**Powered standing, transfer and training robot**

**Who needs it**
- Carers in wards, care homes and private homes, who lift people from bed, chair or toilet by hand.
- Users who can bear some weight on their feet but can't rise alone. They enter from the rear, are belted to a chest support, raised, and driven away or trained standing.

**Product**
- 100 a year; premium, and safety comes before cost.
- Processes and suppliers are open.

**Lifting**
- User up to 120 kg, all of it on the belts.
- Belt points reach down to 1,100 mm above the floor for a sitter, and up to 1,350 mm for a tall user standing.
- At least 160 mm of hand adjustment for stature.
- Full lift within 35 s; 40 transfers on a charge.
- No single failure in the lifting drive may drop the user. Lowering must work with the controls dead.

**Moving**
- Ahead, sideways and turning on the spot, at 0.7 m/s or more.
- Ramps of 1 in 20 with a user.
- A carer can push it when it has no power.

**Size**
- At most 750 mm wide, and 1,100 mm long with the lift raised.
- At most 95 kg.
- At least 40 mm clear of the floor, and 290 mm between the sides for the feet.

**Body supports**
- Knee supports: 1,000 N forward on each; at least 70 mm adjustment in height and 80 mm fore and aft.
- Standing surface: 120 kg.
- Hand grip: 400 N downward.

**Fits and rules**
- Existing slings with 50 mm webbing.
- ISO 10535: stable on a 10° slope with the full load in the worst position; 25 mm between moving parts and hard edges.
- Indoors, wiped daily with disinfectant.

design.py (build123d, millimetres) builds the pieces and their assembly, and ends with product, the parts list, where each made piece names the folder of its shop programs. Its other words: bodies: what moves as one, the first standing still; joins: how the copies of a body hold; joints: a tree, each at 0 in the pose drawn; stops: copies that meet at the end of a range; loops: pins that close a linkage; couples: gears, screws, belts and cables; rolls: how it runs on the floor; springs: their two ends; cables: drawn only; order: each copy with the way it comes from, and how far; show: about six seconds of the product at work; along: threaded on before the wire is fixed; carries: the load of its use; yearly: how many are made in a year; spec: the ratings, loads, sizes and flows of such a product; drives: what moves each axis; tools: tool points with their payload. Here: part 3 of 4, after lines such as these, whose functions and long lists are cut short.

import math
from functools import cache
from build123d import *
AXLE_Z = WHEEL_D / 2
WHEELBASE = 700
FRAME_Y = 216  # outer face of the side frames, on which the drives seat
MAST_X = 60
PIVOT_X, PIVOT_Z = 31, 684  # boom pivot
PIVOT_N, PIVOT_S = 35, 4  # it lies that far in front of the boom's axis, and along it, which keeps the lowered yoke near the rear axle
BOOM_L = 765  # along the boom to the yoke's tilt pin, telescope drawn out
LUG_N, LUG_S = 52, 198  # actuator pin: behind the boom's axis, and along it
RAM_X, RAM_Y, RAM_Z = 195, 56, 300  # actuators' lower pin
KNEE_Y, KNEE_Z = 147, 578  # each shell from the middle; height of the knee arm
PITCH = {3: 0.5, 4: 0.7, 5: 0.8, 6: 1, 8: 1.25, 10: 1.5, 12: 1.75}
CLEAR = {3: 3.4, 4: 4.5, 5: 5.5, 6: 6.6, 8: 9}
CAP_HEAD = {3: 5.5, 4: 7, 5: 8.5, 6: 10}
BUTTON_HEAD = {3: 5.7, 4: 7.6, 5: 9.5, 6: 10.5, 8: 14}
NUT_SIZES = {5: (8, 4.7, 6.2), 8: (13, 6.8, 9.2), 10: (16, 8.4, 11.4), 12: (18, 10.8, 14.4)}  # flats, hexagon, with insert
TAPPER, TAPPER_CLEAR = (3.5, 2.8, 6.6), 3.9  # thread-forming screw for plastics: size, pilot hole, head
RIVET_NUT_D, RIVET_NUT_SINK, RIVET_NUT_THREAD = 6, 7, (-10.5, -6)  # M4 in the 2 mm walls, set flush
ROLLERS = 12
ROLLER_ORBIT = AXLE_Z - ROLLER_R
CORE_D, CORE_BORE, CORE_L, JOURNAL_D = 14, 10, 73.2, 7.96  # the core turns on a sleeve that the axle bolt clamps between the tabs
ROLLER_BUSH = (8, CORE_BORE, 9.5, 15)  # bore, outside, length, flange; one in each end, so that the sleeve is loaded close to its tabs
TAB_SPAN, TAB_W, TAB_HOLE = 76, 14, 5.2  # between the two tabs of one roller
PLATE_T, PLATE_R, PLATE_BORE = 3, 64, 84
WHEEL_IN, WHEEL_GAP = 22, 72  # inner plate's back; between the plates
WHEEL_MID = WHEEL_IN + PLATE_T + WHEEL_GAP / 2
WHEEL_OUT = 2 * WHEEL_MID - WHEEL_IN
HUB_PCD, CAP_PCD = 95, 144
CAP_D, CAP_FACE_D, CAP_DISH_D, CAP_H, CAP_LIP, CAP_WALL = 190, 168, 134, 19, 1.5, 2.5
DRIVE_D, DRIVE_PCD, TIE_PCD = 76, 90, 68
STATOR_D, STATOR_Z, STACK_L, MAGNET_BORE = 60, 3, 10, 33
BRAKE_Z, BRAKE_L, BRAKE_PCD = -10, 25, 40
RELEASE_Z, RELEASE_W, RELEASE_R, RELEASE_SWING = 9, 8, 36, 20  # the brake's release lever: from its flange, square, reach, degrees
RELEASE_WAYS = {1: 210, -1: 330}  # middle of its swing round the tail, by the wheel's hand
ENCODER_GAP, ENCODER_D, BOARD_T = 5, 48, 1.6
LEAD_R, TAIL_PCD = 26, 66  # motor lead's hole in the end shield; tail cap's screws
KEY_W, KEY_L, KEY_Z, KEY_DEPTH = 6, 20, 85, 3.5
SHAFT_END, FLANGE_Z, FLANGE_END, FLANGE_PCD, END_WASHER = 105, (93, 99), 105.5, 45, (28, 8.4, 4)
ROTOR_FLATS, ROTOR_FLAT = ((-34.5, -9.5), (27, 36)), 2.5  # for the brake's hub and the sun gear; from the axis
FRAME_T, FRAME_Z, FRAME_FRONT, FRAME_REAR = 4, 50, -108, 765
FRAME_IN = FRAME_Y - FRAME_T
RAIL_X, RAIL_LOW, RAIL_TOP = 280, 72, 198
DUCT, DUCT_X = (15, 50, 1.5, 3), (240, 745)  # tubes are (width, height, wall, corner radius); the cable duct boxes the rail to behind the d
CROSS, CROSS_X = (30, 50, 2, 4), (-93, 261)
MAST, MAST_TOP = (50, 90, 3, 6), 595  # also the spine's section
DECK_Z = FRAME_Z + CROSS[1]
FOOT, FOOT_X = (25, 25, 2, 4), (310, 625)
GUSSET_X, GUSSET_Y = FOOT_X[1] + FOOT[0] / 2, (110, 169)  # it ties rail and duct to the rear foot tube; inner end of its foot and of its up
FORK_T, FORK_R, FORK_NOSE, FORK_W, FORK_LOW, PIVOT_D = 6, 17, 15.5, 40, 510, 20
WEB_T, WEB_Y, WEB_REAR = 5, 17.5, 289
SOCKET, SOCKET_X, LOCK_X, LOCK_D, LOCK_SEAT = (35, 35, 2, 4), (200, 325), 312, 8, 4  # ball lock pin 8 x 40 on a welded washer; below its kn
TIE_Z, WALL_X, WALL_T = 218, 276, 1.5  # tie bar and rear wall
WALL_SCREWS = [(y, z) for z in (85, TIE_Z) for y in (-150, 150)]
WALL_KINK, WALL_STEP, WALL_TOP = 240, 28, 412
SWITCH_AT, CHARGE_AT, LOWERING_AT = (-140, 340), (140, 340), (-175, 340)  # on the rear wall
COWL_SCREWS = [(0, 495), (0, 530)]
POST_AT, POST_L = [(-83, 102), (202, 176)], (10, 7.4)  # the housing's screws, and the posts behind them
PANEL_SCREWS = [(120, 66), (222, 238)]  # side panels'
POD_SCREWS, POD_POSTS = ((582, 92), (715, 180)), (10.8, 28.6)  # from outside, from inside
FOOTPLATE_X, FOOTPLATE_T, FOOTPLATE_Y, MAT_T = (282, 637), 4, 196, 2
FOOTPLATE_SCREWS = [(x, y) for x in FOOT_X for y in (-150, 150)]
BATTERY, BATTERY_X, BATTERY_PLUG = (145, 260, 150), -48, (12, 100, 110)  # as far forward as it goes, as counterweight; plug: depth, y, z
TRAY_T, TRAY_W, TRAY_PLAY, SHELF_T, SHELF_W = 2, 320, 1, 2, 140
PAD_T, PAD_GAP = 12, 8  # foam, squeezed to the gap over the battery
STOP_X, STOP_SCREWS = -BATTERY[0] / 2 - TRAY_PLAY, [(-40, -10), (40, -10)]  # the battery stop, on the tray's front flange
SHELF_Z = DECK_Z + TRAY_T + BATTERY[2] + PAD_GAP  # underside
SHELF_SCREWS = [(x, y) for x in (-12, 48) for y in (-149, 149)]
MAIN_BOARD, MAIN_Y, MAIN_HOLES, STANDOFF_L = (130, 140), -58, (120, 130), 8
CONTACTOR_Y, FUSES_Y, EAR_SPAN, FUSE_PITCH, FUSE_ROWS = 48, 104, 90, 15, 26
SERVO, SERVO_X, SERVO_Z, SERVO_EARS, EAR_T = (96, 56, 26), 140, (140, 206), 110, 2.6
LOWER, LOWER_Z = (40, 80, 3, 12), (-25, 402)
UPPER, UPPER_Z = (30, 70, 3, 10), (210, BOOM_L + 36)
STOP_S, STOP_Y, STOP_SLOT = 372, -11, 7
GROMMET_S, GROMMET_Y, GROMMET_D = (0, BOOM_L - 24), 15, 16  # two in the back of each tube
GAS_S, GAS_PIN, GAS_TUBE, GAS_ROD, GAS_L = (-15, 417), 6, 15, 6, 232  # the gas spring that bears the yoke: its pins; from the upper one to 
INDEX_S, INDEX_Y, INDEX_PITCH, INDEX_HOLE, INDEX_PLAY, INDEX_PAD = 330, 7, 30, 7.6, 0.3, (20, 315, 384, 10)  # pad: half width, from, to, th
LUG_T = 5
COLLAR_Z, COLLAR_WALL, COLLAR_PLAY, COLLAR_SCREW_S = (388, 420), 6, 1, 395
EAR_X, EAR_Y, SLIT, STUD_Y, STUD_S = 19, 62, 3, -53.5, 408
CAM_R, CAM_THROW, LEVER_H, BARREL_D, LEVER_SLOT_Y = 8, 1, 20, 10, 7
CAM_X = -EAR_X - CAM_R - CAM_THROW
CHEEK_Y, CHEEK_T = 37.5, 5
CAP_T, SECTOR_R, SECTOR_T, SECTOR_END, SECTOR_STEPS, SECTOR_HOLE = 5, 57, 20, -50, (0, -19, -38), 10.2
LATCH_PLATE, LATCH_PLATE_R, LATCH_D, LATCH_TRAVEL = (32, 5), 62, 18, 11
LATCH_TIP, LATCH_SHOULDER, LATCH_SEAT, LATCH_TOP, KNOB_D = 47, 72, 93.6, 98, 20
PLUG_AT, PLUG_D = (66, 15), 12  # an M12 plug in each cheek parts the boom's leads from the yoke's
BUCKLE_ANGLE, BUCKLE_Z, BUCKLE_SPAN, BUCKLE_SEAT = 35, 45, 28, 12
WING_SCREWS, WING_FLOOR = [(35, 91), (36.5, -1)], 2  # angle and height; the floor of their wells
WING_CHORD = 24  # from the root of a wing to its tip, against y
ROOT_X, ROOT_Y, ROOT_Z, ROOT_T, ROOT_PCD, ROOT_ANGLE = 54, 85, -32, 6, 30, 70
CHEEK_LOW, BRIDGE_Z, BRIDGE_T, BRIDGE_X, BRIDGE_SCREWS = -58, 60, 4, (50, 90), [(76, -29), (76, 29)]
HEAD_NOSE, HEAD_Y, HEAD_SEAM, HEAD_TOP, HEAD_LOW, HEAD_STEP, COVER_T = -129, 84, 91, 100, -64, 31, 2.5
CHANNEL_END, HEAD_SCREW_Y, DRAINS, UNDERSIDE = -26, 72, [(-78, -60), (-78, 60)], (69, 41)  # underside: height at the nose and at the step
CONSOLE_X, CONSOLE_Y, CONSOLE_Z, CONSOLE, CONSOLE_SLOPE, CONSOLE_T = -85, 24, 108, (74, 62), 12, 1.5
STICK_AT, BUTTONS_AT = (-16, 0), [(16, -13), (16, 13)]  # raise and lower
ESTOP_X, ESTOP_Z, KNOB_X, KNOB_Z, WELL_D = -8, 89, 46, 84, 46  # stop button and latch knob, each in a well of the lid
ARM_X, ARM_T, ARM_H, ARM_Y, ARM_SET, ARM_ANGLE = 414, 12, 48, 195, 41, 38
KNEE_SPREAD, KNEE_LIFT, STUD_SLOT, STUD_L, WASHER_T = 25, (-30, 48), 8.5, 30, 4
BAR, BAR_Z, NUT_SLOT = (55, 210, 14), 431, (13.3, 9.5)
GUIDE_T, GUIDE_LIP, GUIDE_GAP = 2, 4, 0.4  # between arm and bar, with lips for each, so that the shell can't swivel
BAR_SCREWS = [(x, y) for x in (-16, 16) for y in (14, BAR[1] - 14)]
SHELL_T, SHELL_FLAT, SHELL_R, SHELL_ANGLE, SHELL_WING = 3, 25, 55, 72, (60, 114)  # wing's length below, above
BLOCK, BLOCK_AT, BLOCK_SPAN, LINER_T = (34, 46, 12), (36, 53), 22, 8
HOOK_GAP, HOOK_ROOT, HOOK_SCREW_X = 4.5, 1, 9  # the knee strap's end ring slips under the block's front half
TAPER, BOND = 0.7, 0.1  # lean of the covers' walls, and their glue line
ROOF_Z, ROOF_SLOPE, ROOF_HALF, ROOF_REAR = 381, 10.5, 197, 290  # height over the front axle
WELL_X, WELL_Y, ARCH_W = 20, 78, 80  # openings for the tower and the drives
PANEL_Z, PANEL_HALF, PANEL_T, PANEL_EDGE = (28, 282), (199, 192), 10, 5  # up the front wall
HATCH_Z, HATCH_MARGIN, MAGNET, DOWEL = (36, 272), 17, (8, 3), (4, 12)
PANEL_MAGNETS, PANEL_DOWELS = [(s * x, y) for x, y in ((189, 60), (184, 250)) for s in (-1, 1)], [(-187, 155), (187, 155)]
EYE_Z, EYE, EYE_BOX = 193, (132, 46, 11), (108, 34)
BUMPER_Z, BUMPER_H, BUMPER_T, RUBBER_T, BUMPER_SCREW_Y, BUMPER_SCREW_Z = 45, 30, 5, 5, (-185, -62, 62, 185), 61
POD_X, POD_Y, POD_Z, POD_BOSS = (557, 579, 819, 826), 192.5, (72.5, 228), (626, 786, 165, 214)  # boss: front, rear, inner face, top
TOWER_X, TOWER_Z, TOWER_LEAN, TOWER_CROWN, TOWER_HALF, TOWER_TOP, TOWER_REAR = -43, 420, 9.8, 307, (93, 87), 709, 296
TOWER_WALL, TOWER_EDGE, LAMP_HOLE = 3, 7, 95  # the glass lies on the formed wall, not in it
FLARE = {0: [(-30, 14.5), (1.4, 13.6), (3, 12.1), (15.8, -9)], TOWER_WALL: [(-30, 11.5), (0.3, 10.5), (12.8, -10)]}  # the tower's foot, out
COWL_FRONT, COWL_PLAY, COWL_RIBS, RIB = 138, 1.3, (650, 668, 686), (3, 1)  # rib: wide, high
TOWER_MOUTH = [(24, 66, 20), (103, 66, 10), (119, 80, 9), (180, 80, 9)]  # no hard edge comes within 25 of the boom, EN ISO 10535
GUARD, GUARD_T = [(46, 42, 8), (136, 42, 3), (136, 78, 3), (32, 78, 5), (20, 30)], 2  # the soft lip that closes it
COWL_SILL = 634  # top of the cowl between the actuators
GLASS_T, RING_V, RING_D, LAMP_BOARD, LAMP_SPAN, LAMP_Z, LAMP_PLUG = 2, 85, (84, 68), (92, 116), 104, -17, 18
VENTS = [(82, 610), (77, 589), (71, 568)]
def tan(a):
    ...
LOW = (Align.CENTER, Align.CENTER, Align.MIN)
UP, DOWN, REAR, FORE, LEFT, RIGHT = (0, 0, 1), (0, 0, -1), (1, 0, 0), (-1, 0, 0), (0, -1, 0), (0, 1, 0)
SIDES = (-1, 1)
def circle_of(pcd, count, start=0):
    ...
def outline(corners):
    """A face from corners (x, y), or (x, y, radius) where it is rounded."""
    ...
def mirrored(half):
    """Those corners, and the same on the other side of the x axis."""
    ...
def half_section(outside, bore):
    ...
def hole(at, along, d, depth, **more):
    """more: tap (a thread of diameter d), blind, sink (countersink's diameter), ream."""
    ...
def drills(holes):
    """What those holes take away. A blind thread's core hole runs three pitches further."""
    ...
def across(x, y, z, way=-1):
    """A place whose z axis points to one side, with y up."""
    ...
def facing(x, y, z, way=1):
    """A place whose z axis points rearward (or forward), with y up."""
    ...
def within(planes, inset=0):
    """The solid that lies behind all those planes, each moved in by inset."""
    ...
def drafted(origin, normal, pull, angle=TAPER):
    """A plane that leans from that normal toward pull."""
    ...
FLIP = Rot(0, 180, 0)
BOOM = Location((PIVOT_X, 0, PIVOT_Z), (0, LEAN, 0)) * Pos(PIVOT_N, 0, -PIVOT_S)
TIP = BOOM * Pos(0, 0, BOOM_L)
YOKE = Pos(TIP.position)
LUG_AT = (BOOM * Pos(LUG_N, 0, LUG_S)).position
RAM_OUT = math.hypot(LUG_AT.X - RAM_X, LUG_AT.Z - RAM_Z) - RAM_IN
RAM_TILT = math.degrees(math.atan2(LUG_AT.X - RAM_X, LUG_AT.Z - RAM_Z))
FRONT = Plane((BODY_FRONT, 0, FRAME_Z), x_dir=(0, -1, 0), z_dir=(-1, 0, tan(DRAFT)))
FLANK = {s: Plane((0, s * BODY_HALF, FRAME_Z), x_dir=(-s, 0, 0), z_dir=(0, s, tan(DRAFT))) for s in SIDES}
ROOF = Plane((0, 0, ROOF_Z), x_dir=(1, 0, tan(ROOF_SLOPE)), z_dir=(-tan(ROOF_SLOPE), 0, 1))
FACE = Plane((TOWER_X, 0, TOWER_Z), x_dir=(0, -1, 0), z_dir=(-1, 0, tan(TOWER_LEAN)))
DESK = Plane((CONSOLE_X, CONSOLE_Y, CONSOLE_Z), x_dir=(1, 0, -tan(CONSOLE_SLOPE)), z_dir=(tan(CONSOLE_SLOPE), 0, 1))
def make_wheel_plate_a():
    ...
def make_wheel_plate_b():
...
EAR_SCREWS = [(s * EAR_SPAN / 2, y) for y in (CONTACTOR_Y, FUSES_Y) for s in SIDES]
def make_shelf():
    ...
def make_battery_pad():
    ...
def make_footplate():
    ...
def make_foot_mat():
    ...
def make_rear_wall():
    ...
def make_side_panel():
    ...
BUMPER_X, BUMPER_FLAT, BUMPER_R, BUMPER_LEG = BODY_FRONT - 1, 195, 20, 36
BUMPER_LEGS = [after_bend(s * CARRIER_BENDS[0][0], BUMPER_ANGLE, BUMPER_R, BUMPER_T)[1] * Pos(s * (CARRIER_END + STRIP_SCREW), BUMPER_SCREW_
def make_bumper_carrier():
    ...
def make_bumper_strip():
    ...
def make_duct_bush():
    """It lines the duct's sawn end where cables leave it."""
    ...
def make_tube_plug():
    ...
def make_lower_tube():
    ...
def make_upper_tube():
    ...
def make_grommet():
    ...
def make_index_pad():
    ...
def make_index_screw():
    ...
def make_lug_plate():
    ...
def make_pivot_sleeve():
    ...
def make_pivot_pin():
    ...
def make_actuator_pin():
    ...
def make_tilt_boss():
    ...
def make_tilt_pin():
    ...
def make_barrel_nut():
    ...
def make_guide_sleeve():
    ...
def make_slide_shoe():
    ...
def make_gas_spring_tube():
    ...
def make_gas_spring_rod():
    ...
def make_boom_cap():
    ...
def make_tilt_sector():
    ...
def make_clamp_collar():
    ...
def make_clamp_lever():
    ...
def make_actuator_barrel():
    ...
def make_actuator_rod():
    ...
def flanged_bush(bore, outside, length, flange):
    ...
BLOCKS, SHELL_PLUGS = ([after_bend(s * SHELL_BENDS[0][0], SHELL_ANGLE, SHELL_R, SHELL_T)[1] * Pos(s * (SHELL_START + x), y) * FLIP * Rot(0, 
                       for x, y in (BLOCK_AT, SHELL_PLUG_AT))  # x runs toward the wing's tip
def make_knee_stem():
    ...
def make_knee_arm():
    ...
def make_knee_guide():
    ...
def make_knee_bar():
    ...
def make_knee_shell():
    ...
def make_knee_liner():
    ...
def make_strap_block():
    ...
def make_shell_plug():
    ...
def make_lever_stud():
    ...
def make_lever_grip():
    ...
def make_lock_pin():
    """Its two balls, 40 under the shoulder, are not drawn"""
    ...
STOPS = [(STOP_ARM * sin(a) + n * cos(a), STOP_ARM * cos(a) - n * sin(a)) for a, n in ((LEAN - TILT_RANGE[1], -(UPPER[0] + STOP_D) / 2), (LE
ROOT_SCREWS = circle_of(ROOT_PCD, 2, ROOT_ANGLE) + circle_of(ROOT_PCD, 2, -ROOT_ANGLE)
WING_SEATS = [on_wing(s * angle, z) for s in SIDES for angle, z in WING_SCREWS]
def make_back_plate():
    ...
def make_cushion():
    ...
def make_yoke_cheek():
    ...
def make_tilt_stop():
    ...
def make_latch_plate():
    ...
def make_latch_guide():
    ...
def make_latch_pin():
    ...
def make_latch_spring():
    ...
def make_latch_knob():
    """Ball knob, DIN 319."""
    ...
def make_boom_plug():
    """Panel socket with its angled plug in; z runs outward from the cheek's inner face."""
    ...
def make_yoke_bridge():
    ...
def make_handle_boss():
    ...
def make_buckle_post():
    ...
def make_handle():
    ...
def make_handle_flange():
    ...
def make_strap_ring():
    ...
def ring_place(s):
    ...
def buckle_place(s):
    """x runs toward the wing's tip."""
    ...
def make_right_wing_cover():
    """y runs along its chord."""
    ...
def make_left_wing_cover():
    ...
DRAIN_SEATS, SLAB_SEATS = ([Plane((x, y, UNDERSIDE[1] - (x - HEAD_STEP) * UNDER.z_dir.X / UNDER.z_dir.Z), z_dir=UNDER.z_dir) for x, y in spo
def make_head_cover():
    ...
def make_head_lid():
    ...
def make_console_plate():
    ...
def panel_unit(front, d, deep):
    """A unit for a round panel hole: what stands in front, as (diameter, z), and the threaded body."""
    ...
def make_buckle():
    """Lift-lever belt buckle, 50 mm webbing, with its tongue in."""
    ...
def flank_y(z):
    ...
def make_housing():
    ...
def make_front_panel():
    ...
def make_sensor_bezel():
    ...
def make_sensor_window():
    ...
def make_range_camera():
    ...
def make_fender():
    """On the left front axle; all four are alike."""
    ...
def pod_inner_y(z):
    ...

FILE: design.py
def pod_body(inset):
    """The left pod: a slab over the side frame, and a boss over the drive's tail."""
    (x0, x1, x2, x3), (low, high), (b0, b1, inner, top) = POD_X, POD_Z, POD_BOSS
    floor, slope = Plane((0, 0, low - 2 * inset), z_dir=DOWN), 9 / (POD_Y - inner)
    slab = [FLANK[-1], drafted((0, -POD_Y, high), RIGHT, UP), Plane((x0, 0, low), z_dir=(low - high, 0, x1 - x0)), Plane((x3, 0, low), z_dir=(high - low, 0, x3 - x2)), Plane.XY.offset(high)]
    boss = [drafted((0, -pod_inner_y(top), top), RIGHT, UP), drafted((b0, -inner, top), (-1, slope, 0), UP), drafted((b1, -inner, top), (1, slope, 0), UP), Plane((0, -inner, top), z_dir=(0, slope, 1)),
            Plane((0, -POD_Y - 4 - 2 * inset, 0), z_dir=LEFT)]
    with BuildPart() as pod:
        for planes, r in ((slab, 3), (boss, 7)):
            with BuildPart() as block:
                add(within([*planes, floor], inset))
                fillet([e for e in block.edges() if e.center().Z > low + 1 and (planes is slab or e.center().Y > -POD_Y)], max(r - inset, 0.5))
    return pod.part


def pod_holes(s):
    (x0, z0), (x1, z1) = POD_SCREWS
    return [hole((x0, s * flank_y(z0), z0), (0, -s, 0), 5, COVER_T + 1), hole((x1, s * pod_inner_y(z1), z1), (0, s, 0), 5, COVER_T + 1)]


@cache
def pod_shell():
    near, far, rail, arch, low = DUCT[0] - FRAME_IN + 0.5, -FRAME_Y - 0.5, RAIL_TOP + 0.5, AXLE_Z + ARCH_W / 2, POD_Z[0] - 5
    with BuildPart() as cover:
        add(pod_body(0))
        add(pod_body(COVER_T), mode=Mode.SUBTRACT)
        extrude(Plane.YZ.offset(POD_X[0] - 5) * outline([(near + 1.6, low), (near, rail), (far, rail), (far - 1.6, low)]), 35, dir=REAR, mode=Mode.SUBTRACT)  # for the rail
        extrude(Plane.XZ.offset(FRAME_Y) * Pos(WHEELBASE, 0) * outline([(-ARCH_W / 2 - 1, low), (ARCH_W / 2 + 1, low), (ARCH_W / 2, arch, ARCH_W / 2 - 1), (-ARCH_W / 2, arch, ARCH_W / 2 - 1)]), 20, mode=Mode.SUBTRACT)
    return cover.part


def make_left_pod():
    with BuildPart() as cover:
        add(pod_shell())
        add(drills(pod_holes(-1)), mode=Mode.SUBTRACT)
    return cover.part


def make_right_pod():
    with BuildPart() as cover:
        add(mirror(pod_shell(), Plane.XZ, mode=Mode.PRIVATE))
        add(drills(pod_holes(1)), mode=Mode.SUBTRACT)
    return cover.part


def crown(inset):
    """The cylinder that the tower's front lies on."""
    return Solid.make_cylinder(TOWER_CROWN - inset, 600, Plane(FACE.from_local_coords((0, -150, -TOWER_CROWN)), x_dir=-FACE.z_dir, z_dir=FACE.y_dir))


def tower_sides(pull):
    """They lean in toward the top, and toward pull."""
    return [drafted((COWL_FRONT, s * TOWER_HALF[0], ROOF_Z), (0, s * (TOWER_TOP - ROOF_Z), TOWER_HALF[0] - TOWER_HALF[1]), pull, 0.6) for s in SIDES]


def tower_form(inset):
    """The tower's outside, or what lies that far inside it; closed at the rear as it is formed."""
    rear = Plane(TOWER_END.from_local_coords((0, 0, 30)), z_dir=ROOF.x_dir + ROOF.z_dir * tan(3))
    with BuildPart() as form:
        add(within([*tower_sides(FORE), Plane.XY.offset(TOWER_TOP), Plane(ROOF.offset(-30).origin, z_dir=-ROOF.z_dir).offset(inset), rear], inset))
        add(crown(GLASS_T + inset), mode=Mode.INTERSECT)
        fillet([e for e in form.edges() if ROOF.to_local_coords(e.center()).Z > 0], TOWER_EDGE - inset)
    return form.part


def glass_outline(play=0):
    with BuildSketch() as glass:
        with BuildLine():
            ThreePointArc((-83 - play, 56), (0, -play), (83 + play, 56))
            Polyline((83 + play, 56), (78.5 + play, 287 + play), (-78.5 - play, 287 + play), (-83 - play, 56))
        make_face()
        fillet(glass.vertices().group_by(Axis.Y)[0], 25)
        fillet(glass.vertices().group_by(Axis.Y)[-1], 3)
    return glass.sketch


def on_crown(shape):
    """A sheet of the glass's thickness, rolled to the crown and flush with it."""
    with BuildPart(mode=Mode.PRIVATE) as prism:
        extrude(FACE.offset(-30) * shape, 40)
    with BuildPart() as glass:
        thicken((prism.part & crown(GLASS_T)).faces().sort_by(Axis(FACE.origin, FACE.z_dir))[-1], GLASS_T)
    return glass.part


def make_tower_glass():
    with BuildSketch() as glass:
        add(glass_outline())
        with Locations((0, RING_V)):
            Circle(RING_D[0] / 2 + 0.2, mode=Mode.SUBTRACT)
    return on_crown(glass.sketch)


def make_ring_centre():
    with BuildSketch() as centre:
        with Locations((0, RING_V)):
            Circle(RING_D[1] / 2 - 0.5)
    return on_crown(centre.sketch)


LAMP = FACE.location * Pos(0, RING_V)


def make_light_ring():
    """Its flange is bonded behind the glass, and its two ears carry the lamp board."""
    with BuildPart() as lens:
        add(LAMP * ring(RING_D[0], 0, 12, -9) & crown(0))
        add(LAMP * ring(RING_D[1], 0, 12, -9) - crown(GLASS_T), mode=Mode.SUBTRACT)
        add(LAMP * ring(RING_D[0] + 8, 0, 12, -11) & crown(GLASS_T))
        with BuildSketch(Plane(LAMP).offset(-11)):
            SlotCenterToCenter(LAMP_SPAN, 8, rotation=90)
        extrude(amount=3)
        add([LAMP * Pos(0, s * LAMP_SPAN / 2) * ring(8, 0, -11 - LAMP_Z, LAMP_Z) for s in SIDES])
        add([LAMP * Pos(0, s * LAMP_SPAN / 2) * ring(TAPPER[1], 0, 10, LAMP_Z) for s in SIDES], mode=Mode.SUBTRACT)
        add(LAMP * ring(RING_D[1] - 6, 0, 14, -12), mode=Mode.SUBTRACT)
    return lens.part


def make_lamp_board():
    return plate(pierced(oblong(-LAMP_BOARD[0] / 2, LAMP_BOARD[0] / 2, -LAMP_BOARD[1] / 2, LAMP_BOARD[1] / 2, 30), [(0, s * LAMP_SPAN / 2, TAPPER_CLEAR) for s in SIDES]), BOARD_T)


def foot_plan(grow):
    nose = TOWER_X - 7
    with BuildSketch() as plan:
        add(outline(mirrored([(nose - 20, TOWER_HALF[0] - 2 + grow), (345 + grow, TOWER_HALF[0] + 0.8 + grow)])))
        with Locations((nose + TOWER_CROWN, 0)):
            Circle(TOWER_CROWN + grow, mode=Mode.INTERSECT)
        fillet(plan.vertices(), 11 + grow)
    return plan.sketch


def tower_foot(inset):
    """The flare by which the tower cover is bonded to the roof."""
    with BuildPart() as foot:
        loft([ROOF.offset(z) * foot_plan(grow) for z, grow in FLARE[inset]], ruled=True)
    return foot.part


def vents():
    with BuildSketch() as slots:
        with Locations(*VENTS):
            SlotOverall(52, 9, rotation=14)
    return slots.sketch


TOWER_END = Plane((TOWER_REAR - 3, 0, 450), x_dir=LEFT, z_dir=ROOF.x_dir)
TOWER_HOLES = [hole(FACE.from_local_coords((0, RING_V, -GLASS_T)), -FACE.z_dir, LAMP_HOLE, 3 * TOWER_WALL)]  # under the glass


def tower_edge():
    """What the router takes from each side."""
    return outline([(143, 740), (156, 492, 30), (TOWER_REAR + 27, 444), (350, 444), (350, 740)])


def tower_mouth():
    return outline(mirrored(TOWER_MOUTH))


def make_tower_cover():
    with BuildPart() as cover:
        add([tower_form(0), tower_foot(0)])
        add([tower_form(TOWER_WALL), tower_foot(TOWER_WALL)], mode=Mode.SUBTRACT)
        split(bisect_by=ROOF.offset(BOND))
        split(bisect_by=TOWER_END, keep=Keep.BOTTOM)
        add(drills(TOWER_HOLES), mode=Mode.SUBTRACT)
        extrude([Plane.XZ * cut for cut in (tower_edge(), *vents().faces())], 150, both=True, mode=Mode.SUBTRACT)
        extrude(Pos(0, 0, TOWER_TOP) * tower_mouth(), TOWER_EDGE, dir=DOWN, mode=Mode.SUBTRACT)  # the boom swings here
    return cover.part


def slot_guard_flat():
    return pierced(mirrored(GUARD))


def make_slot_guard():
    return plate(slot_guard_flat(), GUARD_T)


def cowl_body(inset):
    side = [(COWL_FRONT - 10, 704 - inset), (208 - inset, 702.5 - inset, 18 - inset), (213 - inset, 626 - inset, 22 + inset), (TOWER_REAR - inset, 612 - inset, 4 - inset), (TOWER_REAR - inset, 420), (COWL_FRONT - 10, 420)]
    with BuildPart() as cowl:
        extrude(Plane.XZ * outline(side), 100, both=True)
        add(within(tower_sides(REAR), TOWER_WALL + COWL_PLAY + inset), mode=Mode.INTERSECT)
    return cowl.part


def cowl_ribs():
    wide, high = RIB
    rib = outline(mirrored([(COWL_FRONT - 5, wide / 2 + 50 * tan(TAPER)), (COWL_FRONT + 95, wide / 2 - 50 * tan(TAPER))]))
    with BuildPart() as ribs:
        extrude([Plane.XZ * Pos(0, z) * rib for z in COWL_RIBS], 100, both=True)
        add(cowl_body(-high), mode=Mode.INTERSECT)
    return ribs.part


COWL_FOOT = Plane((TOWER_REAR, 0, 439), z_dir=(1, 0, 5))


def make_rear_cowl():
    slots = [(100, 79.5), (280, 77.5, 8), (280, 34.5, 8), (198, 33.5, 3), (198, 26, 3), (226, 25, 8)]  # for the actuators and the boom's lug
    with BuildPart() as cowl:
        add([cowl_body(0), cowl_ribs()])
        add(cowl_body(TOWER_WALL), mode=Mode.SUBTRACT)
        split(bisect_by=COWL_FOOT)
        split(bisect_by=Plane.YZ.offset(COWL_FRONT))
        extrude(Pos(0, 0, 605) * outline(mirrored(slots)), 120, mode=Mode.SUBTRACT)
        with Locations((200, 0, COWL_SILL)):
            Box(200, 2 * RAM_Y, 100, align=LOW, mode=Mode.SUBTRACT)
        extrude(Plane.YZ.offset(280) * outline(oblong(-19, 19, KNEE_Z - 19, KNEE_Z + 26, 4)), 30, mode=Mode.SUBTRACT)
        add([facing(280, y, z) * ring(CLEAR[4], 0, 30) for y, z in COWL_SCREWS], mode=Mode.SUBTRACT)
    return cowl.part


# ---- Electrics
def make_main_board():
    x, y = MAIN_BOARD[0] / 2, MAIN_BOARD[1] / 2
    return plate(pierced(oblong(-x, x, -y, y, 3), [(x, y - MAIN_Y, 3.2) for x, y in MAIN_SCREWS]), BOARD_T)


def make_battery():
    with BuildPart() as battery:
        Box(*BATTERY, align=LOW)
        fillet(battery.edges(), 4)
        with Locations((-BATTERY[0] / 2, *BATTERY_PLUG[1:])):
            Box(2 * BATTERY_PLUG[0], 36, 20)  # keyed power plug, which is the isolator
    return battery.part


def eared_box(size, span, sockets, screw=4):
    """A unit with two screw ears, and plugs (x, y, length, width) on its top."""
    with BuildPart() as unit:
        Box(*size, align=LOW)
        fillet(unit.edges().filter_by(Axis.Z), 3)
        with BuildSketch():
            SlotCenterToCenter(span, 14)
            with Locations(*[(s * span / 2, 0) for s in SIDES]):
                Circle(CLEAR[screw] / 2, mode=Mode.SUBTRACT)
        extrude(amount=EAR_T)
        for x, y, long, wide in sockets:
            with Locations((x, y, size[2])):
                Box(long, wide, 8, align=LOW)
    return unit.part


def make_servo_drive():
    return eared_box(SERVO, SERVO_EARS, [(x, y, 22, 10) for x in (-28, 28) for y in (-14, 14)], 3)


def make_contactor():
    return eared_box((70, 42, 44), EAR_SPAN, [(-22, 0, 14, 14), (22, 0, 14, 14), (0, -14, 12, 8)])


def make_fuse_box():
    return eared_box((76, 46, 26), EAR_SPAN, [(k * FUSE_PITCH, s * FUSE_ROWS / 2, 10, 12) for k in range(-2, 3) for s in SIDES])


# ---- Standard parts
def keyed(profile, flats, top):
    with BuildPart() as screw:
        revolve(half_section(profile, []), Axis.Z)
        with BuildSketch(Plane.XY.offset(top)):
            RegularPolygon(flats / 2, 6, major_radius=False)
        extrude(amount=-0.55 * flats, mode=Mode.SUBTRACT)
    return screw.part


def cap_screw(d, length):
    return keyed([(d, -length), (d, 0), (CAP_HEAD[d], 0), (CAP_HEAD[d], d)], 0.8 * d, d)


def button_screw(d, length):
    head = BUTTON_HEAD[d]
    return keyed([(d, -length), (d, 0), (head, 0), (head, 0.08 * d), (0.82 * head, 0.3 * d), (0.8 * d, 0.55 * d)], 0.6 * d, 0.55 * d)


def sunk_screw(d, length):
    return keyed([(d, -length), (d, -0.62 * d), (2.24 * d, 0)], 0.6 * d, 0)


def tapping_screw(size, length):
    d, _, head = size
    return turned(([(0.2 * d, -length), (d, 0.8 * d - length), (d, 0), (head, 0), (head, 0.48 * d), (0.67 * head, 0.83 * d)], []))


def make_rivet_nut():
    low, top = RIVET_NUT_THREAD
    return turned(([(5.2, low), (RIVET_NUT_D, low + 0.4), (RIVET_NUT_D, -0.5), (RIVET_NUT_SINK, 0)], [(4, low), (4, top), (4.7, top), (4.7, 0)]))


def nut(d, locking=True):
    flats, high, full = NUT_SIZES[d]
    with BuildPart() as piece:
        with BuildSketch():
            RegularPolygon(flats / 2, 6, major_radius=False)
        extrude(amount=high)
        if locking:
            Cylinder(0.46 * flats, full, align=LOW)
        Hole(d / 2)
    return piece.part


# ---- Places
CORNERS = [across(x, s * FRAME_Y, AXLE_Z, s) for x in (0, WHEELBASE) for s in SIDES]
CORNER_NAMES = ["front left", "front right", "rear left", "rear right"]

HANDS = [1, -1, -1, 1]  # seen from above, the top rollers point to the robot's middle
TAILS = [at * Rot(0, 0, turn) for at, turn in zip(CORNERS, (-90, 90, 0, 0))]  # the leads leave rearward in front, upward at the rear
BRAKES = [at * Pos(0, 0, BRAKE_Z) * Rot(0, 0, RELEASE_WAYS[hand]) * Rot(180, 0, 0) for at, hand in zip(TAILS, HANDS)]
RELEASES = [at * Rot(0, 0, hand * RELEASE_SWING / 2) for at, hand in zip(BRAKES, HANDS)]
ROLLER_PLACES = [at * Rot(0, 0, 360 * k / ROLLERS) * Location((0, ROLLER_ORBIT, WHEEL_MID), (0, -45 * hand, 0)) for at, hand in zip(CORNERS, HANDS) for k in range(ROLLERS)]
RAMS = [Location((RAM_X, s * RAM_Y, RAM_Z), (0, RAM_TILT, 0)) for s in SIDES]
BARS = [facing(ARM_X + ARM_T + GUIDE_T, s * KNEE_Y, BAR_Z) for s in SIDES]
SHELLS = [at * Pos(0, 0, BAR[2]) for at in BARS]
LEVERS = [facing(ARM_X - WASHER_T, s * KNEE_Y, KNEE_Z, -1) * Rot(0, 0, 270 + s * 75) for s in SIDES]
SHELF = Pos(BATTERY_X, 0, SHELF_Z)
EYE_PLACE = FRONT.location * Pos(0, EYE_Z, PANEL_T)
CONSOLE_TOP = YOKE * DESK.location * Pos(0, 0, CONSOLE_T)
WALL_FACE = WALL_X + WALL_T - WALL_STEP
LOCK = Pos(LOCK_X, 0, KNEE_Z + SOCKET[1] / 2 + LOCK_SEAT)
INDEX = BOOM * facing(LOWER[0] / 2 + INDEX_PAD[3], INDEX_Y, INDEX_S)
DUCTS = [facing(0, s * (FRAME_IN - DUCT[0] / 2), RAIL_TOP - DUCT[1] / 2) for s in SIDES]
RIVET_NUTS = [*(Pos(x, y, RAIL_LOW) for x, y in FOOTPLATE_SCREWS), *(Pos(BATTERY_X + x, y, DECK_Z + TRAY_T) for x, y in SHELF_SCREWS), *(facing(WALL_X, y, z) for y, z in WALL_SCREWS[:2]),
              *(facing(BATTERY_X + STOP_X, y, DECK_Z + z, -1) for y, z in STOP_SCREWS)]
TILT_PINS = [YOKE * across(x, 0, z, 1) for x, z in ((0, 0), STOPS[0])]
PLUGS = [YOKE * across(PLUG_AT[0], s * CHEEK_Y, PLUG_AT[1], s) for s in SIDES]
TURN = Rot(0, 0, 180)


def at_corners(z=0, spots=((0, 0),), turn=Location(), places=CORNERS):
    return [corner * Pos(x, y, z) * turn for corner in places for x, y in spots]


def both_sides(t, y):
    """The two places of a side-view plate of thickness t whose inner face is y from the middle."""
    return [across(0, -y, 0), across(0, y + t, 0)]


if __name__ == "__main__":
    cached = {}

    def one(make, *sizes):
        """Each piece is built once."""
        key = (make, repr(sizes))
        if key not in cached:
            cached[key] = make(*sizes)
        return cached[key]

    assembly = Compound(children=[
        *[at * one(make_side_frame) for at in both_sides(FRAME_T, FRAME_IN)],  # Side frame
        *[across(x, 0, FRAME_Z + CROSS[1] / 2) * one(make_cross_tube) for x in CROSS_X],  # Cross tube
        facing(0, 0, FRAME_Z + MAST[0] / 2) * Rot(0, 0, 90) * make_spine(),  # Spine-1
        Pos(MAST_X, 0, 0) * make_mast(),  # Mast-1
        *[Pos(PIVOT_X, 0, PIVOT_Z) * at * one(make_fork_plate) for at in both_sides(FORK_T, MAST[1] / 2)],  # Fork plate
        *[at * one(make_tower_web) for at in both_sides(WEB_T, WEB_Y)],  # Tower web
        *[at * one(make_pin_sleeve) for at in (across(RAM_X, 0, RAM_Z), BOOM * across(LUG_N, 0, LUG_S))],  # Pin sleeve
        facing(0, 0, KNEE_Z) * make_knee_socket(),  # Knee socket-1
        LOCK * ring(21, 8.4, LOCK_SEAT, -LOCK_SEAT),  # Lock seat-1
        facing(WEB_REAR, 0, 0) * make_cowl_tab(),  # Cowl tab-1
        *[at * one(make_cable_duct) for at in DUCTS],  # Cable duct
        *[at * end * one(make_duct_bush) for at in DUCTS for end in (Pos(0, 0, DUCT_X[0]) * FLIP, Pos(0, 0, DUCT_X[1]))],  # Duct bush
        *[across(x, 0, RAIL_LOW - FOOT[1] / 2) * one(make_foot_tube) for x in FOOT_X],  # Foot tube
        *[facing(GUSSET_X + FRAME_T * (s < 0), 0, 0, s) * one(make_frame_gusset) for s in SIDES],  # Frame gusset
        facing(WALL_X - FRAME_T, 0, TIE_Z) * make_tie_bar(),  # Tie bar-1
        Pos(BATTERY_X, 0, DECK_Z) * make_battery_tray(),  # Battery tray-1
        *[across(POST_AT[0][0], s * FRAME_Y, POST_AT[0][1], s) * one(make_nose_post) for s in SIDES],  # Nose post
        *[across(POST_AT[1][0], s * FRAME_Y, POST_AT[1][1], s) * one(make_cover_post) for s in SIDES],  # Cover post
        *[across(POD_SCREWS[0][0], s * FRAME_Y, POD_SCREWS[0][1], s) * one(make_pod_post) for s in SIDES],  # Pod post
        *[across(POD_SCREWS[1][0], s * (FRAME_IN - DUCT[0]), POD_SCREWS[1][1], -s) * one(make_pod_stay) for s in SIDES],  # Pod stay
        *[facing(FRAME_FRONT, y, BUMPER_SCREW_Z, -1) * one(make_bumper_post) for y in BUMPER_SCREW_Y],  # Bumper post
        *[at * one(make_rivet_nut) for at in RIVET_NUTS],  # Rivet nut
        *[across(x, s * FRAME_Y, RAIL_LOW - FOOT[1] / 2, s) * one(make_tube_plug) for x in FOOT_X for s in SIDES],  # Tube plug
        Pos(0, 0, RAIL_LOW) * make_footplate(),  # Footplate-1
        *[Pos(x, y, RAIL_LOW + FOOTPLATE_T) * one(sunk_screw, 4, 16) for x, y in FOOTPLATE_SCREWS],  # Footplate screw
        Pos(0, 0, RAIL_LOW + FOOTPLATE_T) * make_foot_mat(),  # Foot mat-1
        Plane((WALL_X, 0, FRAME_Z), x_dir=UP, z_dir=(1, 0, 0)).location * make_rear_wall(),  # Rear wall-1
        *[facing(WALL_X + WALL_T, y, z) * one(button_screw, 4, 12) for y, z in WALL_SCREWS[:2]],  # Lower wall screw
        *[facing(WALL_X + WALL_T, y, z) * one(button_screw, 4, 6) for y, z in WALL_SCREWS[2:]],  # Upper wall screw
        facing(WALL_FACE, *SWITCH_AT) * panel_unit([(29, 0), (29, 5), (20, 6), (18, 16)], 22, 42),  # Main switch-1
        facing(WALL_FACE - WALL_T - 5, *SWITCH_AT) * ring(29, 22, 5),  # Main switch nut-1
        facing(WALL_FACE, *CHARGE_AT) * panel_unit([(20, 0), (20, 2), (16, 2), (16, 8)], 16, 16),  # Charging socket-1
        facing(WALL_FACE - WALL_T - 3, *CHARGE_AT) * ring(21, 16, 3),  # Charging socket nut-1
        facing(WALL_FACE, *LOWERING_AT) * panel_unit([(21, 0), (21, 3), (15, 3), (14, 5)], 16, 24),  # Lowering button-1
        facing(WALL_FACE - WALL_T - 3, *LOWERING_AT) * ring(21, 16, 3),  # Lowering button nut-1
        *[at * one(make_side_panel) for at in both_sides(WALL_T, FRAME_Y)],  # Side panel
        *[across(x, s * (FRAME_Y + WALL_T), z, s) * one(button_screw, 4, 6) for s in SIDES for x, z in PANEL_SCREWS],  # Side panel screw
        facing(BUMPER_X - BUMPER_T, 0, BUMPER_Z) * make_bumper_carrier(),  # Bumper carrier-1
        facing(BUMPER_X - BUMPER_T - RUBBER_T, 0, BUMPER_Z) * make_bumper_strip(),  # Bumper strip-1
        *[facing(BUMPER_X - BUMPER_T, y, BUMPER_SCREW_Z, -1) * one(sunk_screw, 4, 10) for y in BUMPER_SCREW_Y],  # Bumper screw
        *[facing(BUMPER_X - BUMPER_T, 0, BUMPER_Z) * at * Pos(0, 0, -RUBBER_T) * FLIP * one(button_screw, 4, 10) for at in BUMPER_LEGS],  # Strip screw

        Pos(BATTERY_X, 0, DECK_Z + TRAY_T) * make_battery(),  # Battery-1
        facing(BATTERY_X + STOP_X, 0, DECK_Z, -1) * make_battery_stop(),  # Battery stop-1
        *[facing(BATTERY_X + STOP_X - TRAY_T, y, DECK_Z + z, -1) * one(button_screw, 4, 12) for y, z in STOP_SCREWS],  # Battery stop screw
        SHELF * Pos(0, 0, -PAD_T) * make_battery_pad(),  # Battery pad-1
        SHELF * Rot(0, 0, 90) * make_shelf(),  # Shelf-1
        *[Pos(BATTERY_X + x, y, DECK_Z + TRAY_T + SHELF_T) * one(button_screw, 4, 12) for x, y in SHELF_SCREWS],  # Shelf screw
        *[SHELF * Pos(x, y) * one(ring, 4.2, 3, STANDOFF_L) for x, y in MAIN_SCREWS],  # Standoff
        SHELF * Pos(0, MAIN_Y, STANDOFF_L) * make_main_board(),  # Main board-1
        *[SHELF * Pos(x, y, STANDOFF_L + BOARD_T) * one(button_screw, 3, 6) for x, y in MAIN_SCREWS],  # Board screw
        *[SHELF * Pos(x, y) * FLIP * one(turned, ([(5.4, -0.9), (5.4, 0), (7.9, 0), (7.9, 2)], [(4, -0.9), (4, 2)])) for x, y in EAR_SCREWS],  # Clinch nut
        SHELF * Pos(0, CONTACTOR_Y, SHELF_T) * make_contactor(),  # Contactor-1
        SHELF * Pos(0, FUSES_Y, SHELF_T) * make_fuse_box(),  # Fuse box-1
        *[SHELF * Pos(x, y, SHELF_T + EAR_T) * one(button_screw, 4, 8) for x, y in EAR_SCREWS],  # Ear screw
        *[across(SERVO_X, s * FRAME_IN, z, -s) * one(make_servo_drive) for z in SERVO_Z for s in SIDES],  # Servo drive
        *[across(x, s * (FRAME_IN - EAR_T), z, -s) * one(button_screw, 3, 6) for s in SIDES for x, z in SERVO_SCREWS],  # Servo screw

        *[at * one(make_motor_housing) for at in at_corners()],  # Motor housing
        *[at * one(cap_screw, 5, 12) for at in at_corners(-FRAME_T, circle_of(DRIVE_PCD, 4, 45), FLIP)],  # Drive screw
        *[at * one(make_stator) for at in at_corners(STATOR_Z)],  # Stator
        *[at * one(make_windings) for at in at_corners(STATOR_Z)],  # Windings
        *[at * one(make_magnet_ring) for at in at_corners(STATOR_Z)],  # Magnet ring
        *[at * one(make_rotor_shaft) for at in at_corners()],  # Rotor shaft
        *[at * one(ring, 10.6, 8, 5) for at in at_corners(19)],  # Motor bearing inner
        *[at * one(bearing_outer, 10.6, 16, 5) for at in at_corners(19)],  # Motor bearing outer
        *[at * one(ring, 8.2, 6, 5) for at in at_corners(-7.5)],  # Tail bearing inner
        *[at * one(bearing_outer, 8.2, 13, 5) for at in at_corners(-7.5)],  # Tail bearing outer
        *[at * one(make_end_shield) for at in TAILS],  # End shield
        *[at * one(cap_screw, 4, 16) for at in at_corners(BRAKE_Z, circle_of(TIE_PCD, 4, 45), FLIP)],  # Shield screw
        *[at * one(make_brake_body) for at in BRAKES],  # Brake body
        *[at * one(make_brake_disc) for at in at_corners(BRAKE_Z, turn=FLIP)],  # Brake disc
        *[at * one(make_brake_lever) for at in RELEASES],  # Brake lever
        *[at * facing(*BRAKE_LEVER_HOLES[0]["at"]) * one(make_brake_handle) for at in RELEASES],  # Brake handle
        *[at * one(ring, 6, 0, 2.5) for at in at_corners(ROTOR_FLATS[0][0], turn=FLIP)],  # Encoder magnet
        *[at * one(ring, 6, 3.2, ENCODER_GAP) for at in at_corners(ENCODER_Z + BOARD_T, circle_of(BRAKE_PCD, 3, 30), places=TAILS)],  # Encoder spacer
        *[at * one(make_encoder_board) for at in at_corners(ENCODER_Z, places=TAILS)],  # Encoder board
        *[at * one(cap_screw, 3, 40) for at in at_corners(ENCODER_Z, circle_of(BRAKE_PCD, 3, 30), FLIP, TAILS)],  # Brake screw
        *[at * one(make_tail_cap) for at in at_corners(BRAKE_Z, places=TAILS)],  # Tail cap
        *[at * one(button_screw, 3, 8) for at in at_corners(BRAKE_Z - 3, circle_of(TAIL_PCD, 2), FLIP, TAILS)],  # Tail screw
        *[at * one(make_reducer_case) for at in at_corners()],  # Reducer case
        *[at * one(make_reducer_sun) for at in at_corners()],  # Reducer sun
        *[at * one(make_reducer_carrier) for at in at_corners()],  # Reducer carrier
        *[at * one(make_bearing_nose) for at in at_corners()],  # Bearing nose
        *[at * one(cap_screw, 4, 20) for at in at_corners(60, circle_of(TIE_PCD, 4, 45))],  # Nose screw
        *[at * Pos(0, 0, z) * one(ring, 27, 20, 12) for at in CORNERS for z in (57, 72)],  # Wheel bearing inner
        *[at * Pos(0, 0, z) * one(bearing_outer, 27, 42, 12) for at in CORNERS for z in (57, 72)],  # Wheel bearing outer
        *[at * one(make_shaft_spacer) for at in at_corners()],  # Shaft spacer
        *[at * one(make_hub_flange) for at in at_corners()],  # Hub flange
        *[at * one(make_shaft_seal) for at in at_corners(92, turn=FLIP)],  # Shaft seal
        *[at * one(make_wheel_shaft) for at in at_corners()],  # Wheel shaft
        *[at * one(make_key) for at in at_corners(KEY_Z + KEY_L / 2, [(10 - KEY_DEPTH, 0)], Rot(0, 90, 0))],  # Key
        *[at * one(make_hub) for at in at_corners()],  # Hub
        *[at * one(cap_screw, 6, 12) for at in at_corners(SHAFT_END, circle_of(FLANGE_PCD, 4, 45))],  # Flange screw
        *[at * one(ring, *END_WASHER) for at in at_corners(FLANGE_END)],  # End washer
        *[at * one(button_screw, 8, 20) for at in at_corners(FLANGE_END + END_WASHER[2])],  # End screw
        *[at * side * one(make_wheel_plate_a) for at in CORNERS[::3] for side in (Pos(0, 0, WHEEL_IN), Pos(0, 0, WHEEL_OUT) * FLIP)],  # Wheel plate A
        *[at * side * one(make_wheel_plate_b) for at in CORNERS[1:3] for side in (Pos(0, 0, WHEEL_IN), Pos(0, 0, WHEEL_OUT) * FLIP)],  # Wheel plate B
        *[at * side * Pos(x, y) * one(button_screw, 5, 12) for at in CORNERS for side in (Pos(0, 0, WHEEL_IN) * FLIP, Pos(0, 0, WHEEL_OUT)) for x, y in circle_of(HUB_PCD, 4)],  # Hub screw
        *[at * one(make_roller_tyre) for at in ROLLER_PLACES],  # Roller tyre
        *[at * one(make_roller_core) for at in ROLLER_PLACES],  # Roller core
        *[at * end * Pos(0, 0, CORE_L / 2) * one(flanged_bush, *ROLLER_BUSH) for at in ROLLER_PLACES for end in (Location(), FLIP)],  # Roller bush
        *[at * one(make_roller_sleeve) for at in ROLLER_PLACES],  # Roller sleeve
        *[at * Pos(0, 0, TAB_SPAN / 2 + PLATE_T) * one(button_screw, 5, 90) for at in ROLLER_PLACES],  # Roller axle
        *[at * Pos(0, 0, -TAB_SPAN / 2 - PLATE_T) * FLIP * one(nut, 5) for at in ROLLER_PLACES],  # Roller nut
        *[at * one(make_hub_cap) for at in at_corners(WHEEL_OUT)],  # Hub cap
        *[at * one(sunk_screw, 3, 25) for at in at_corners(WHEEL_OUT + CAP_H, circle_of(CAP_PCD, 2, 90))],  # Cap screw

        BOOM * make_lower_tube(),  # Lower tube-1
        *[BOOM * facing(section[0] / 2, s * GROMMET_Y, at) * one(make_grommet) for section, at in zip((LOWER, UPPER), GROMMET_S) for s in SIDES],  # Grommet
        BOOM * across(-PIVOT_N, 0, PIVOT_S) * make_pivot_sleeve(),  # Pivot sleeve-1
        *[BOOM * at * one(make_lug_plate) for at in both_sides(LUG_T, WEB_Y)],  # Lug plate
        *[BOOM * across(-PIVOT_N, s * 43, PIVOT_S, s) * one(flanged_bush, PIVOT_D, 23, 16.5, 30) for s in SIDES],  # Pivot bush
        across(PIVOT_X, 0, PIVOT_Z, 1) * make_pivot_pin(),  # Pivot pin-1
        across(PIVOT_X, 51, PIVOT_Z, 1) * ring(24, 13, 2.5),  # Pivot washer-1
        across(PIVOT_X, 53.5, PIVOT_Z, 1) * nut(12),  # Pivot nut-1
        *[at * one(make_actuator_barrel) for at in RAMS],  # Actuator barrel
        *[at * Pos(0, 0, RAM_OUT) * one(make_actuator_rod) for at in RAMS],  # Actuator rod
        *[across(x, 0, z, s) * one(make_actuator_pin) for x, z in ((RAM_X, RAM_Z), (LUG_AT.X, LUG_AT.Z)) for s in SIDES],  # Actuator pin
        *[across(x, s * 68.8, z, s) * one(ring, 20, 10.5, 2) for x, z in ((RAM_X, RAM_Z), (LUG_AT.X, LUG_AT.Z)) for s in SIDES],  # Actuator washer
        *[across(x, s * 70.8, z, s) * one(nut, 10) for x, z in ((RAM_X, RAM_Z), (LUG_AT.X, LUG_AT.Z)) for s in SIDES],  # Actuator nut
        BOOM * make_upper_tube(),  # Upper tube-1
        BOOM * make_guide_sleeve(),  # Guide sleeve-1
        BOOM * make_slide_shoe(),  # Slide shoe-1
        BOOM * Pos(0, 0, GAS_S[0]) * make_gas_spring_rod(),  # Gas spring rod-1
        BOOM * Pos(0, 0, GAS_S[1]) * make_gas_spring_tube(),  # Gas spring tube-1
        BOOM * across(0, LOWER[1] / 2, GAS_S[0]) * ring(GAS_PIN, 0, LOWER[1]),  # Lower spring pin-1
        BOOM * across(0, UPPER[1] / 2, GAS_S[1]) * ring(GAS_PIN, 0, UPPER[1]),  # Upper spring pin-1
        BOOM * Pos(0, 0, UPPER_Z[1]) * make_boom_cap(),  # Boom cap-1
        TIP * across(0, SECTOR_T / 2, 0) * make_tilt_sector(),  # Tilt sector-1
        BOOM * facing(LOWER[0] / 2, 0, 0) * make_index_pad(),  # Index pad-1
        INDEX * make_index_screw(),  # Index screw-1
        BOOM * facing(LOWER[0] / 2 + INDEX_PAD[3], STOP_Y, STOP_S) * button_screw(6, 20),  # Stop screw-1
        BOOM * make_clamp_collar(),  # Clamp collar-1
        BOOM * across(0, LOWER[1] / 2 + COLLAR_WALL, COLLAR_SCREW_S, 1) * button_screw(5, 10),  # Collar screw-1
        BOOM * Pos(CAM_X, STUD_Y, STUD_S - LEVER_H / 2) * make_clamp_lever(),  # Clamp lever-1
        BOOM * Pos(CAM_X, STUD_Y, STUD_S - LEVER_H / 2) * make_barrel_nut(),  # Barrel nut-1
        BOOM * facing(CAM_X + 55, STUD_Y, STUD_S) * ring(6, 0, 60, -60),  # Clamp stud-1
        BOOM * facing(EAR_X, STUD_Y, STUD_S) * turned(([(15, 0), (15, 10), (13, 11)], [(6, 0), (6, 11)])),  # Clamp nut-1
        *[BOOM * across(0, 0, BOOM_L, s) * one(make_tilt_boss) for s in SIDES],  # Tilt boss
        *[BOOM * across(0, s * 36, BOOM_L, s) * one(flanged_bush, 12, 14, 9, 20) for s in SIDES],  # Tilt bush

        *[at * one(make_tilt_pin) for at in TILT_PINS],  # Tilt pin
        *[at * Pos(0, 0, CHEEK_Y + CHEEK_T) * one(ring, 20, 10.5, 2) for at in TILT_PINS],  # Tilt washer
        *[at * Pos(0, 0, CHEEK_Y + CHEEK_T + 2) * one(nut, 10) for at in TILT_PINS],  # Tilt nut
        YOKE * make_back_plate(),  # Back plate-1
        YOKE * make_cushion(),  # Cushion-1
        *[YOKE * at * one(make_yoke_cheek) for at in both_sides(CHEEK_T, CHEEK_Y)],  # Yoke cheek
        YOKE * across(STOPS[1][0], 0, STOPS[1][1]) * make_tilt_stop(),  # Tilt stop-1
        TIP * Pos(0, 0, LATCH_PLATE_R) * make_latch_plate(),  # Latch plate-1
        TIP * make_latch_guide(),  # Latch guide-1
        TIP * make_latch_pin(),  # Latch pin-1
        TIP * Pos(0, 0, LATCH_SHOULDER) * make_latch_spring(),  # Latch spring-1
        TIP * Pos(0, 0, LATCH_TOP) * make_latch_knob(),  # Latch knob-1
        *[at * one(make_boom_plug) for at in PLUGS],  # Boom plug
        *[at * Pos(0, 0, CHEEK_T) * one(ring, 17, PLUG_D, 3) for at in PLUGS],  # Boom plug nut
        *[YOKE * Pos(0, 0, z) * one(make_yoke_bridge) for z in (BRIDGE_Z, CHEEK_LOW - BRIDGE_T)],  # Yoke bridge
        *[YOKE * across(ROOT_X, s * (CHEEK_Y + CHEEK_T), ROOT_Z, s) * Rot(0, 0, 90 - 90 * s) * one(make_handle_boss) for s in SIDES],  # Handle boss
        *[YOKE * buckle_place(s) * Pos(0, k * BUCKLE_SPAN / 2, -BUCKLE_SEAT) * one(make_buckle_post) for s in SIDES for k in SIDES],  # Buckle post
        *[YOKE * ring_place(s) * one(make_strap_ring) for s in SIDES],  # Strap ring
        YOKE * Rot(0, 0, WING_CHORD) * make_left_wing_cover(),  # Left wing cover-1
        YOKE * Rot(0, 0, -WING_CHORD) * make_right_wing_cover(),  # Right wing cover-1
        *[YOKE * at.location * Pos(0, 0, WING_FLOOR) * one(button_screw, 3, 6) for at in WING_SEATS],  # Wing screw
        *[YOKE * buckle_place(s) * one(make_buckle) for s in SIDES],  # Buckle
        *[YOKE * buckle_place(s) * Pos(0, k * BUCKLE_SPAN / 2, 3) * one(button_screw, 6, 12) for s in SIDES for k in SIDES],  # Buckle screw
        YOKE * make_head_cover(),  # Head cover-1
        *[YOKE * facing(HEAD_STEP, s * HEAD_SCREW_Y, ROOT_Z, -1) * one(button_screw, 4, 10) for s in SIDES],  # Head screw
        YOKE * make_head_lid(),  # Head lid-1
        *[YOKE * Pos(x, y, BRIDGE_Z + BRIDGE_T + COVER_T) * one(button_screw, 4, 8) for x, y in BRIDGE_SCREWS],  # Lid screw
        *[YOKE * at.location * one(tapping_screw, TAPPER, 9.5) for at in SLAB_SEATS],  # Slab screw
        YOKE * DESK.location * make_console_plate(),  # Console plate-1
        CONSOLE_TOP * Pos(*STICK_AT) * panel_unit([(22, 0), (22, 2), (8, 3), (8, 6), (21, 7), (22, 10), (16, 12)], 18, 22),  # Joystick-1
        CONSOLE_TOP * Pos(*STICK_AT, -4.5) * ring(23, 18, 3),  # Joystick nut-1
        *[CONSOLE_TOP * Pos(x, y) * one(panel_unit, [(14, 0), (14, 1), (12, 2)], 12, 18) for x, y in BUTTONS_AT],  # Push button
        *[CONSOLE_TOP * Pos(x, y, -3.5) * one(ring, 16, 12, 2) for x, y in BUTTONS_AT],  # Push button nut
        YOKE * Pos(ESTOP_X, 0, ESTOP_Z) * panel_unit([(20, 0), (20, 5), (13, 5), (13, 13), (30, 13), (30, 20), (25, 25), (14, 27)], 16, 28),  # Stop button-1
        YOKE * Pos(ESTOP_X, 0, ESTOP_Z - COVER_T - 4) * ring(20, 16, 4),  # Stop button nut-1
        YOKE * make_handle(),  # Handle-1
        *[YOKE * across(ROOT_X, s * ROOT_Y, ROOT_Z, s) * one(make_handle_flange) for s in SIDES],  # Handle flange
        *[YOKE * across(ROOT_X, s * (ROOT_Y + ROOT_T), ROOT_Z, s) * Pos(x, y) * one(cap_screw, 5, 16) for s in SIDES for x, y in ROOT_SCREWS],  # Handle screw

        facing(0, 0, KNEE_Z) * make_knee_stem(),  # Knee stem-1
        facing(ARM_X - ARM_SET, 0, KNEE_Z) * make_knee_arm(),  # Knee arm-1
        LOCK * make_lock_pin(),  # Lock pin-1
        *[facing(ARM_X + ARM_T, s * KNEE_Y, KNEE_Z) * one(make_knee_guide) for s in SIDES],  # Knee guide
        *[at * one(make_knee_bar) for at in BARS],  # Knee bar
        *[at * one(make_lever_stud) for at in LEVERS],  # Lever stud
        *[at * one(make_lever_grip) for at in LEVERS],  # Lever grip
        *[at * Pos(0, 0, -WASHER_T) * one(ring, 21, 8.4, WASHER_T) for at in LEVERS],  # Lever washer
        *[at * Pos(0, KNEE_Z - BAR_Z, BAR[2] - NUT_SLOT[1]) * Rot(0, 0, 90) * one(nut, 8, False) for at in BARS],  # Knee nut
        *[at * one(make_knee_shell) for at in SHELLS],  # Knee shell
        *[at * Pos(x, y, SHELL_T) * one(button_screw, 5, 10) for at in SHELLS for x, y in BAR_SCREWS],  # Shell screw
        *[at * Pos(0, 0, SHELL_T) * one(make_knee_liner) for at in SHELLS],  # Knee liner
        *[at * block * one(make_strap_block) for at in SHELLS for block in BLOCKS],  # Strap block
        *[at * block * Pos(HOOK_SCREW_X, s * BLOCK_SPAN / 2, BLOCK[2] - 3) * one(button_screw, 3, 12) for at in SHELLS for block in BLOCKS for s in SIDES],  # Block screw
        *[at * seat * one(make_shell_plug) for at in SHELLS for seat in SHELL_PLUGS],  # Shell plug

        Location() * make_housing(),  # Housing-1
        *[across(x, s * flank_y(z - BUTTON_HEAD[4] / 2), z, s) * one(button_screw, 4, 8) for s in SIDES for x, z in POST_AT],  # Housing screw
        FRONT.location * make_front_panel(),  # Front panel-1
        *[FRONT.location * Pos(x, y, -MAGNET[1]) * one(ring, MAGNET[0], 0, MAGNET[1]) for x, y in PANEL_MAGNETS],  # Housing magnet
        *[FRONT.location * Pos(x, y) * one(ring, MAGNET[0], 0, MAGNET[1]) for x, y in PANEL_MAGNETS],  # Panel magnet
        *[FRONT.location * Pos(x, y, -DOWEL[1] / 2) * one(ring, DOWEL[0], 0, DOWEL[1]) for x, y in PANEL_DOWELS],  # Panel dowel
        EYE_PLACE * make_sensor_bezel(),  # Sensor bezel-1
        EYE_PLACE * Pos(0, 0, -15.5) * make_range_camera(),  # Range camera-1
        *[EYE_PLACE * Pos(s * 22.5, 0, -18) * FLIP * one(button_screw, 3, 6) for s in SIDES],  # Camera screw
        EYE_PLACE * Pos(0, 0, EYE[2] - 2) * make_sensor_window(),  # Sensor window-1
        *[Pos(x, 0) * turn * one(make_fender) for x in (0, WHEELBASE) for turn in (Location(), TURN)],  # Fender
        Location() * make_tower_cover(),  # Tower cover-1
        Pos(0, 0, TOWER_TOP - TOWER_WALL - GUARD_T) * make_slot_guard(),  # Slot guard-1
        Location() * make_tower_glass(),  # Tower glass-1
        Location() * make_light_ring(),  # Light ring-1
        Location() * make_ring_centre(),  # Ring centre-1
        LAMP * Pos(0, 0, LAMP_Z - BOARD_T) * make_lamp_board(),  # Lamp board-1

        *[LAMP * Pos(0, s * LAMP_SPAN / 2, LAMP_Z - BOARD_T) * FLIP * one(tapping_screw, TAPPER, 9.5) for s in SIDES],  # Lamp screw
        Location() * make_rear_cowl(),  # Rear cowl-1
        *[facing(TOWER_REAR, y, z) * one(button_screw, 4, 8) for y, z in COWL_SCREWS],  # Cowl screw
        Location() * make_left_pod(),  # Left pod-1
        Location() * make_right_pod(),  # Right pod-1
        *[across(POD_SCREWS[0][0], s * flank_y(POD_SCREWS[0][1] - BUTTON_HEAD[4] / 2), POD_SCREWS[0][1], s) * one(button_screw, 4, 10) for s in SIDES],  # Pod screw
        *[across(POD_SCREWS[1][0], s * pod_inner_y(POD_SCREWS[1][1] - BUTTON_HEAD[4] / 2), POD_SCREWS[1][1], -s) * one(button_screw, 4, 10) for s in SIDES],  # Stay screw
    ])


# ---- Product
def made(name, material, finish, **more):
    return {name: {"folder": name.lower().replace(" ", "_"), "material": material, "finish": finish, **more}}


def thread(male, d, low, high, pitch=None):
    return {"male": male, "d": d, "pitch": pitch or PITCH[d], "from": [0, 0, low], "to": [0, 0, high]}


def tapped(holes):
    return [{"male": False, "d": h["d"], "pitch": PITCH[h["d"]], "from": list(h["at"]), "to": list(Vector(h["at"]) + Vector(h["along"]) * h["depth"])} for h in holes if h.get("tap")]


def copies(name, count, group=0):
    """That many copies of a piece; group counts such sets."""
    return [f"{name}-{group * count + k + 1}" for k in range(count)]


def of(counts, group=0):
    return [copy for name, count in counts.items() for copy in copies(name, count, group)]


def spot(place, x=0, y=0, z=0):
    return [round(v, 4) for v in (place * Pos(x, y, z)).position]


def way(place, x=0, y=0, z=1):
    return [round(v, 6) for v in (place * Pos(x, y, z)).position - place.position]


def put(names, way_in, travel):
    return {"put": [names] if isinstance(names, str) else names, "from": list(way_in), "travel": travel}


def from_sides(name, count=1, travel=30, sign=1, first=0):
    """The left copies from the left, then the right ones from the right."""
    return [put(copies(name, count, first + k), (0, sign * s, 0), travel) for k, s in enumerate(SIDES)]


def group(name, steps, way_in, travel):
    return [{"group": name, "steps": steps}, put("@" + name, way_in, travel)]


STEEL, S355, SHEET, ALU, ALU_SHEET = "mild steel S235", "structural steel S355", "steel DC01", "aluminium 6061-T6", "aluminium 5052-H32"
WHITE, GREY, BLACK = "#ececee paint", "#47474a paint", "#1c1c1e paint"
MOTOR = "frameless torque motor 60 x 10, bore 33, 0.5 N m, Hall sensors"
BRAKE = "spring-applied brake 24 V 6 W, 0.5 N m, 46 x 25, bore 6, with steel friction flange and latching hand release"
REDUCER = "two-stage planetary reducer 60, 25:1, 30 N m"
ACTUATOR = "linear actuator 24 V 120 W, 6000 N push and pull, 6 mm/s, stroke 175, 395 drawn in, self-locking, limit switches, anti-trap switch, potentiometer and lowering ring"
GAS_SPRING = "gas spring 6/15, 80 N, stroke 185, 435 long, with eyes and end damping"
LEVER = "ratchet handle with M8 x 30 stud, 85 mm, zinc"
JOYSTICK = "thumb joystick 3.3 V, three axes, Hall sensors 10 to 90 %, enabling switch, M18 bush"
BUTTON = "panel push button 12 mm, 24 V 2 A"
STOP = "latching mushroom stop switch for a 16 mm hole, two breaking contacts, 24 V 3 A"
SWITCH = "key switch 22 mm, 24 V 3 A"
SOCKET_NAME = "charging socket GX16, 3 poles, 29 V 5 A"

pieces = {}
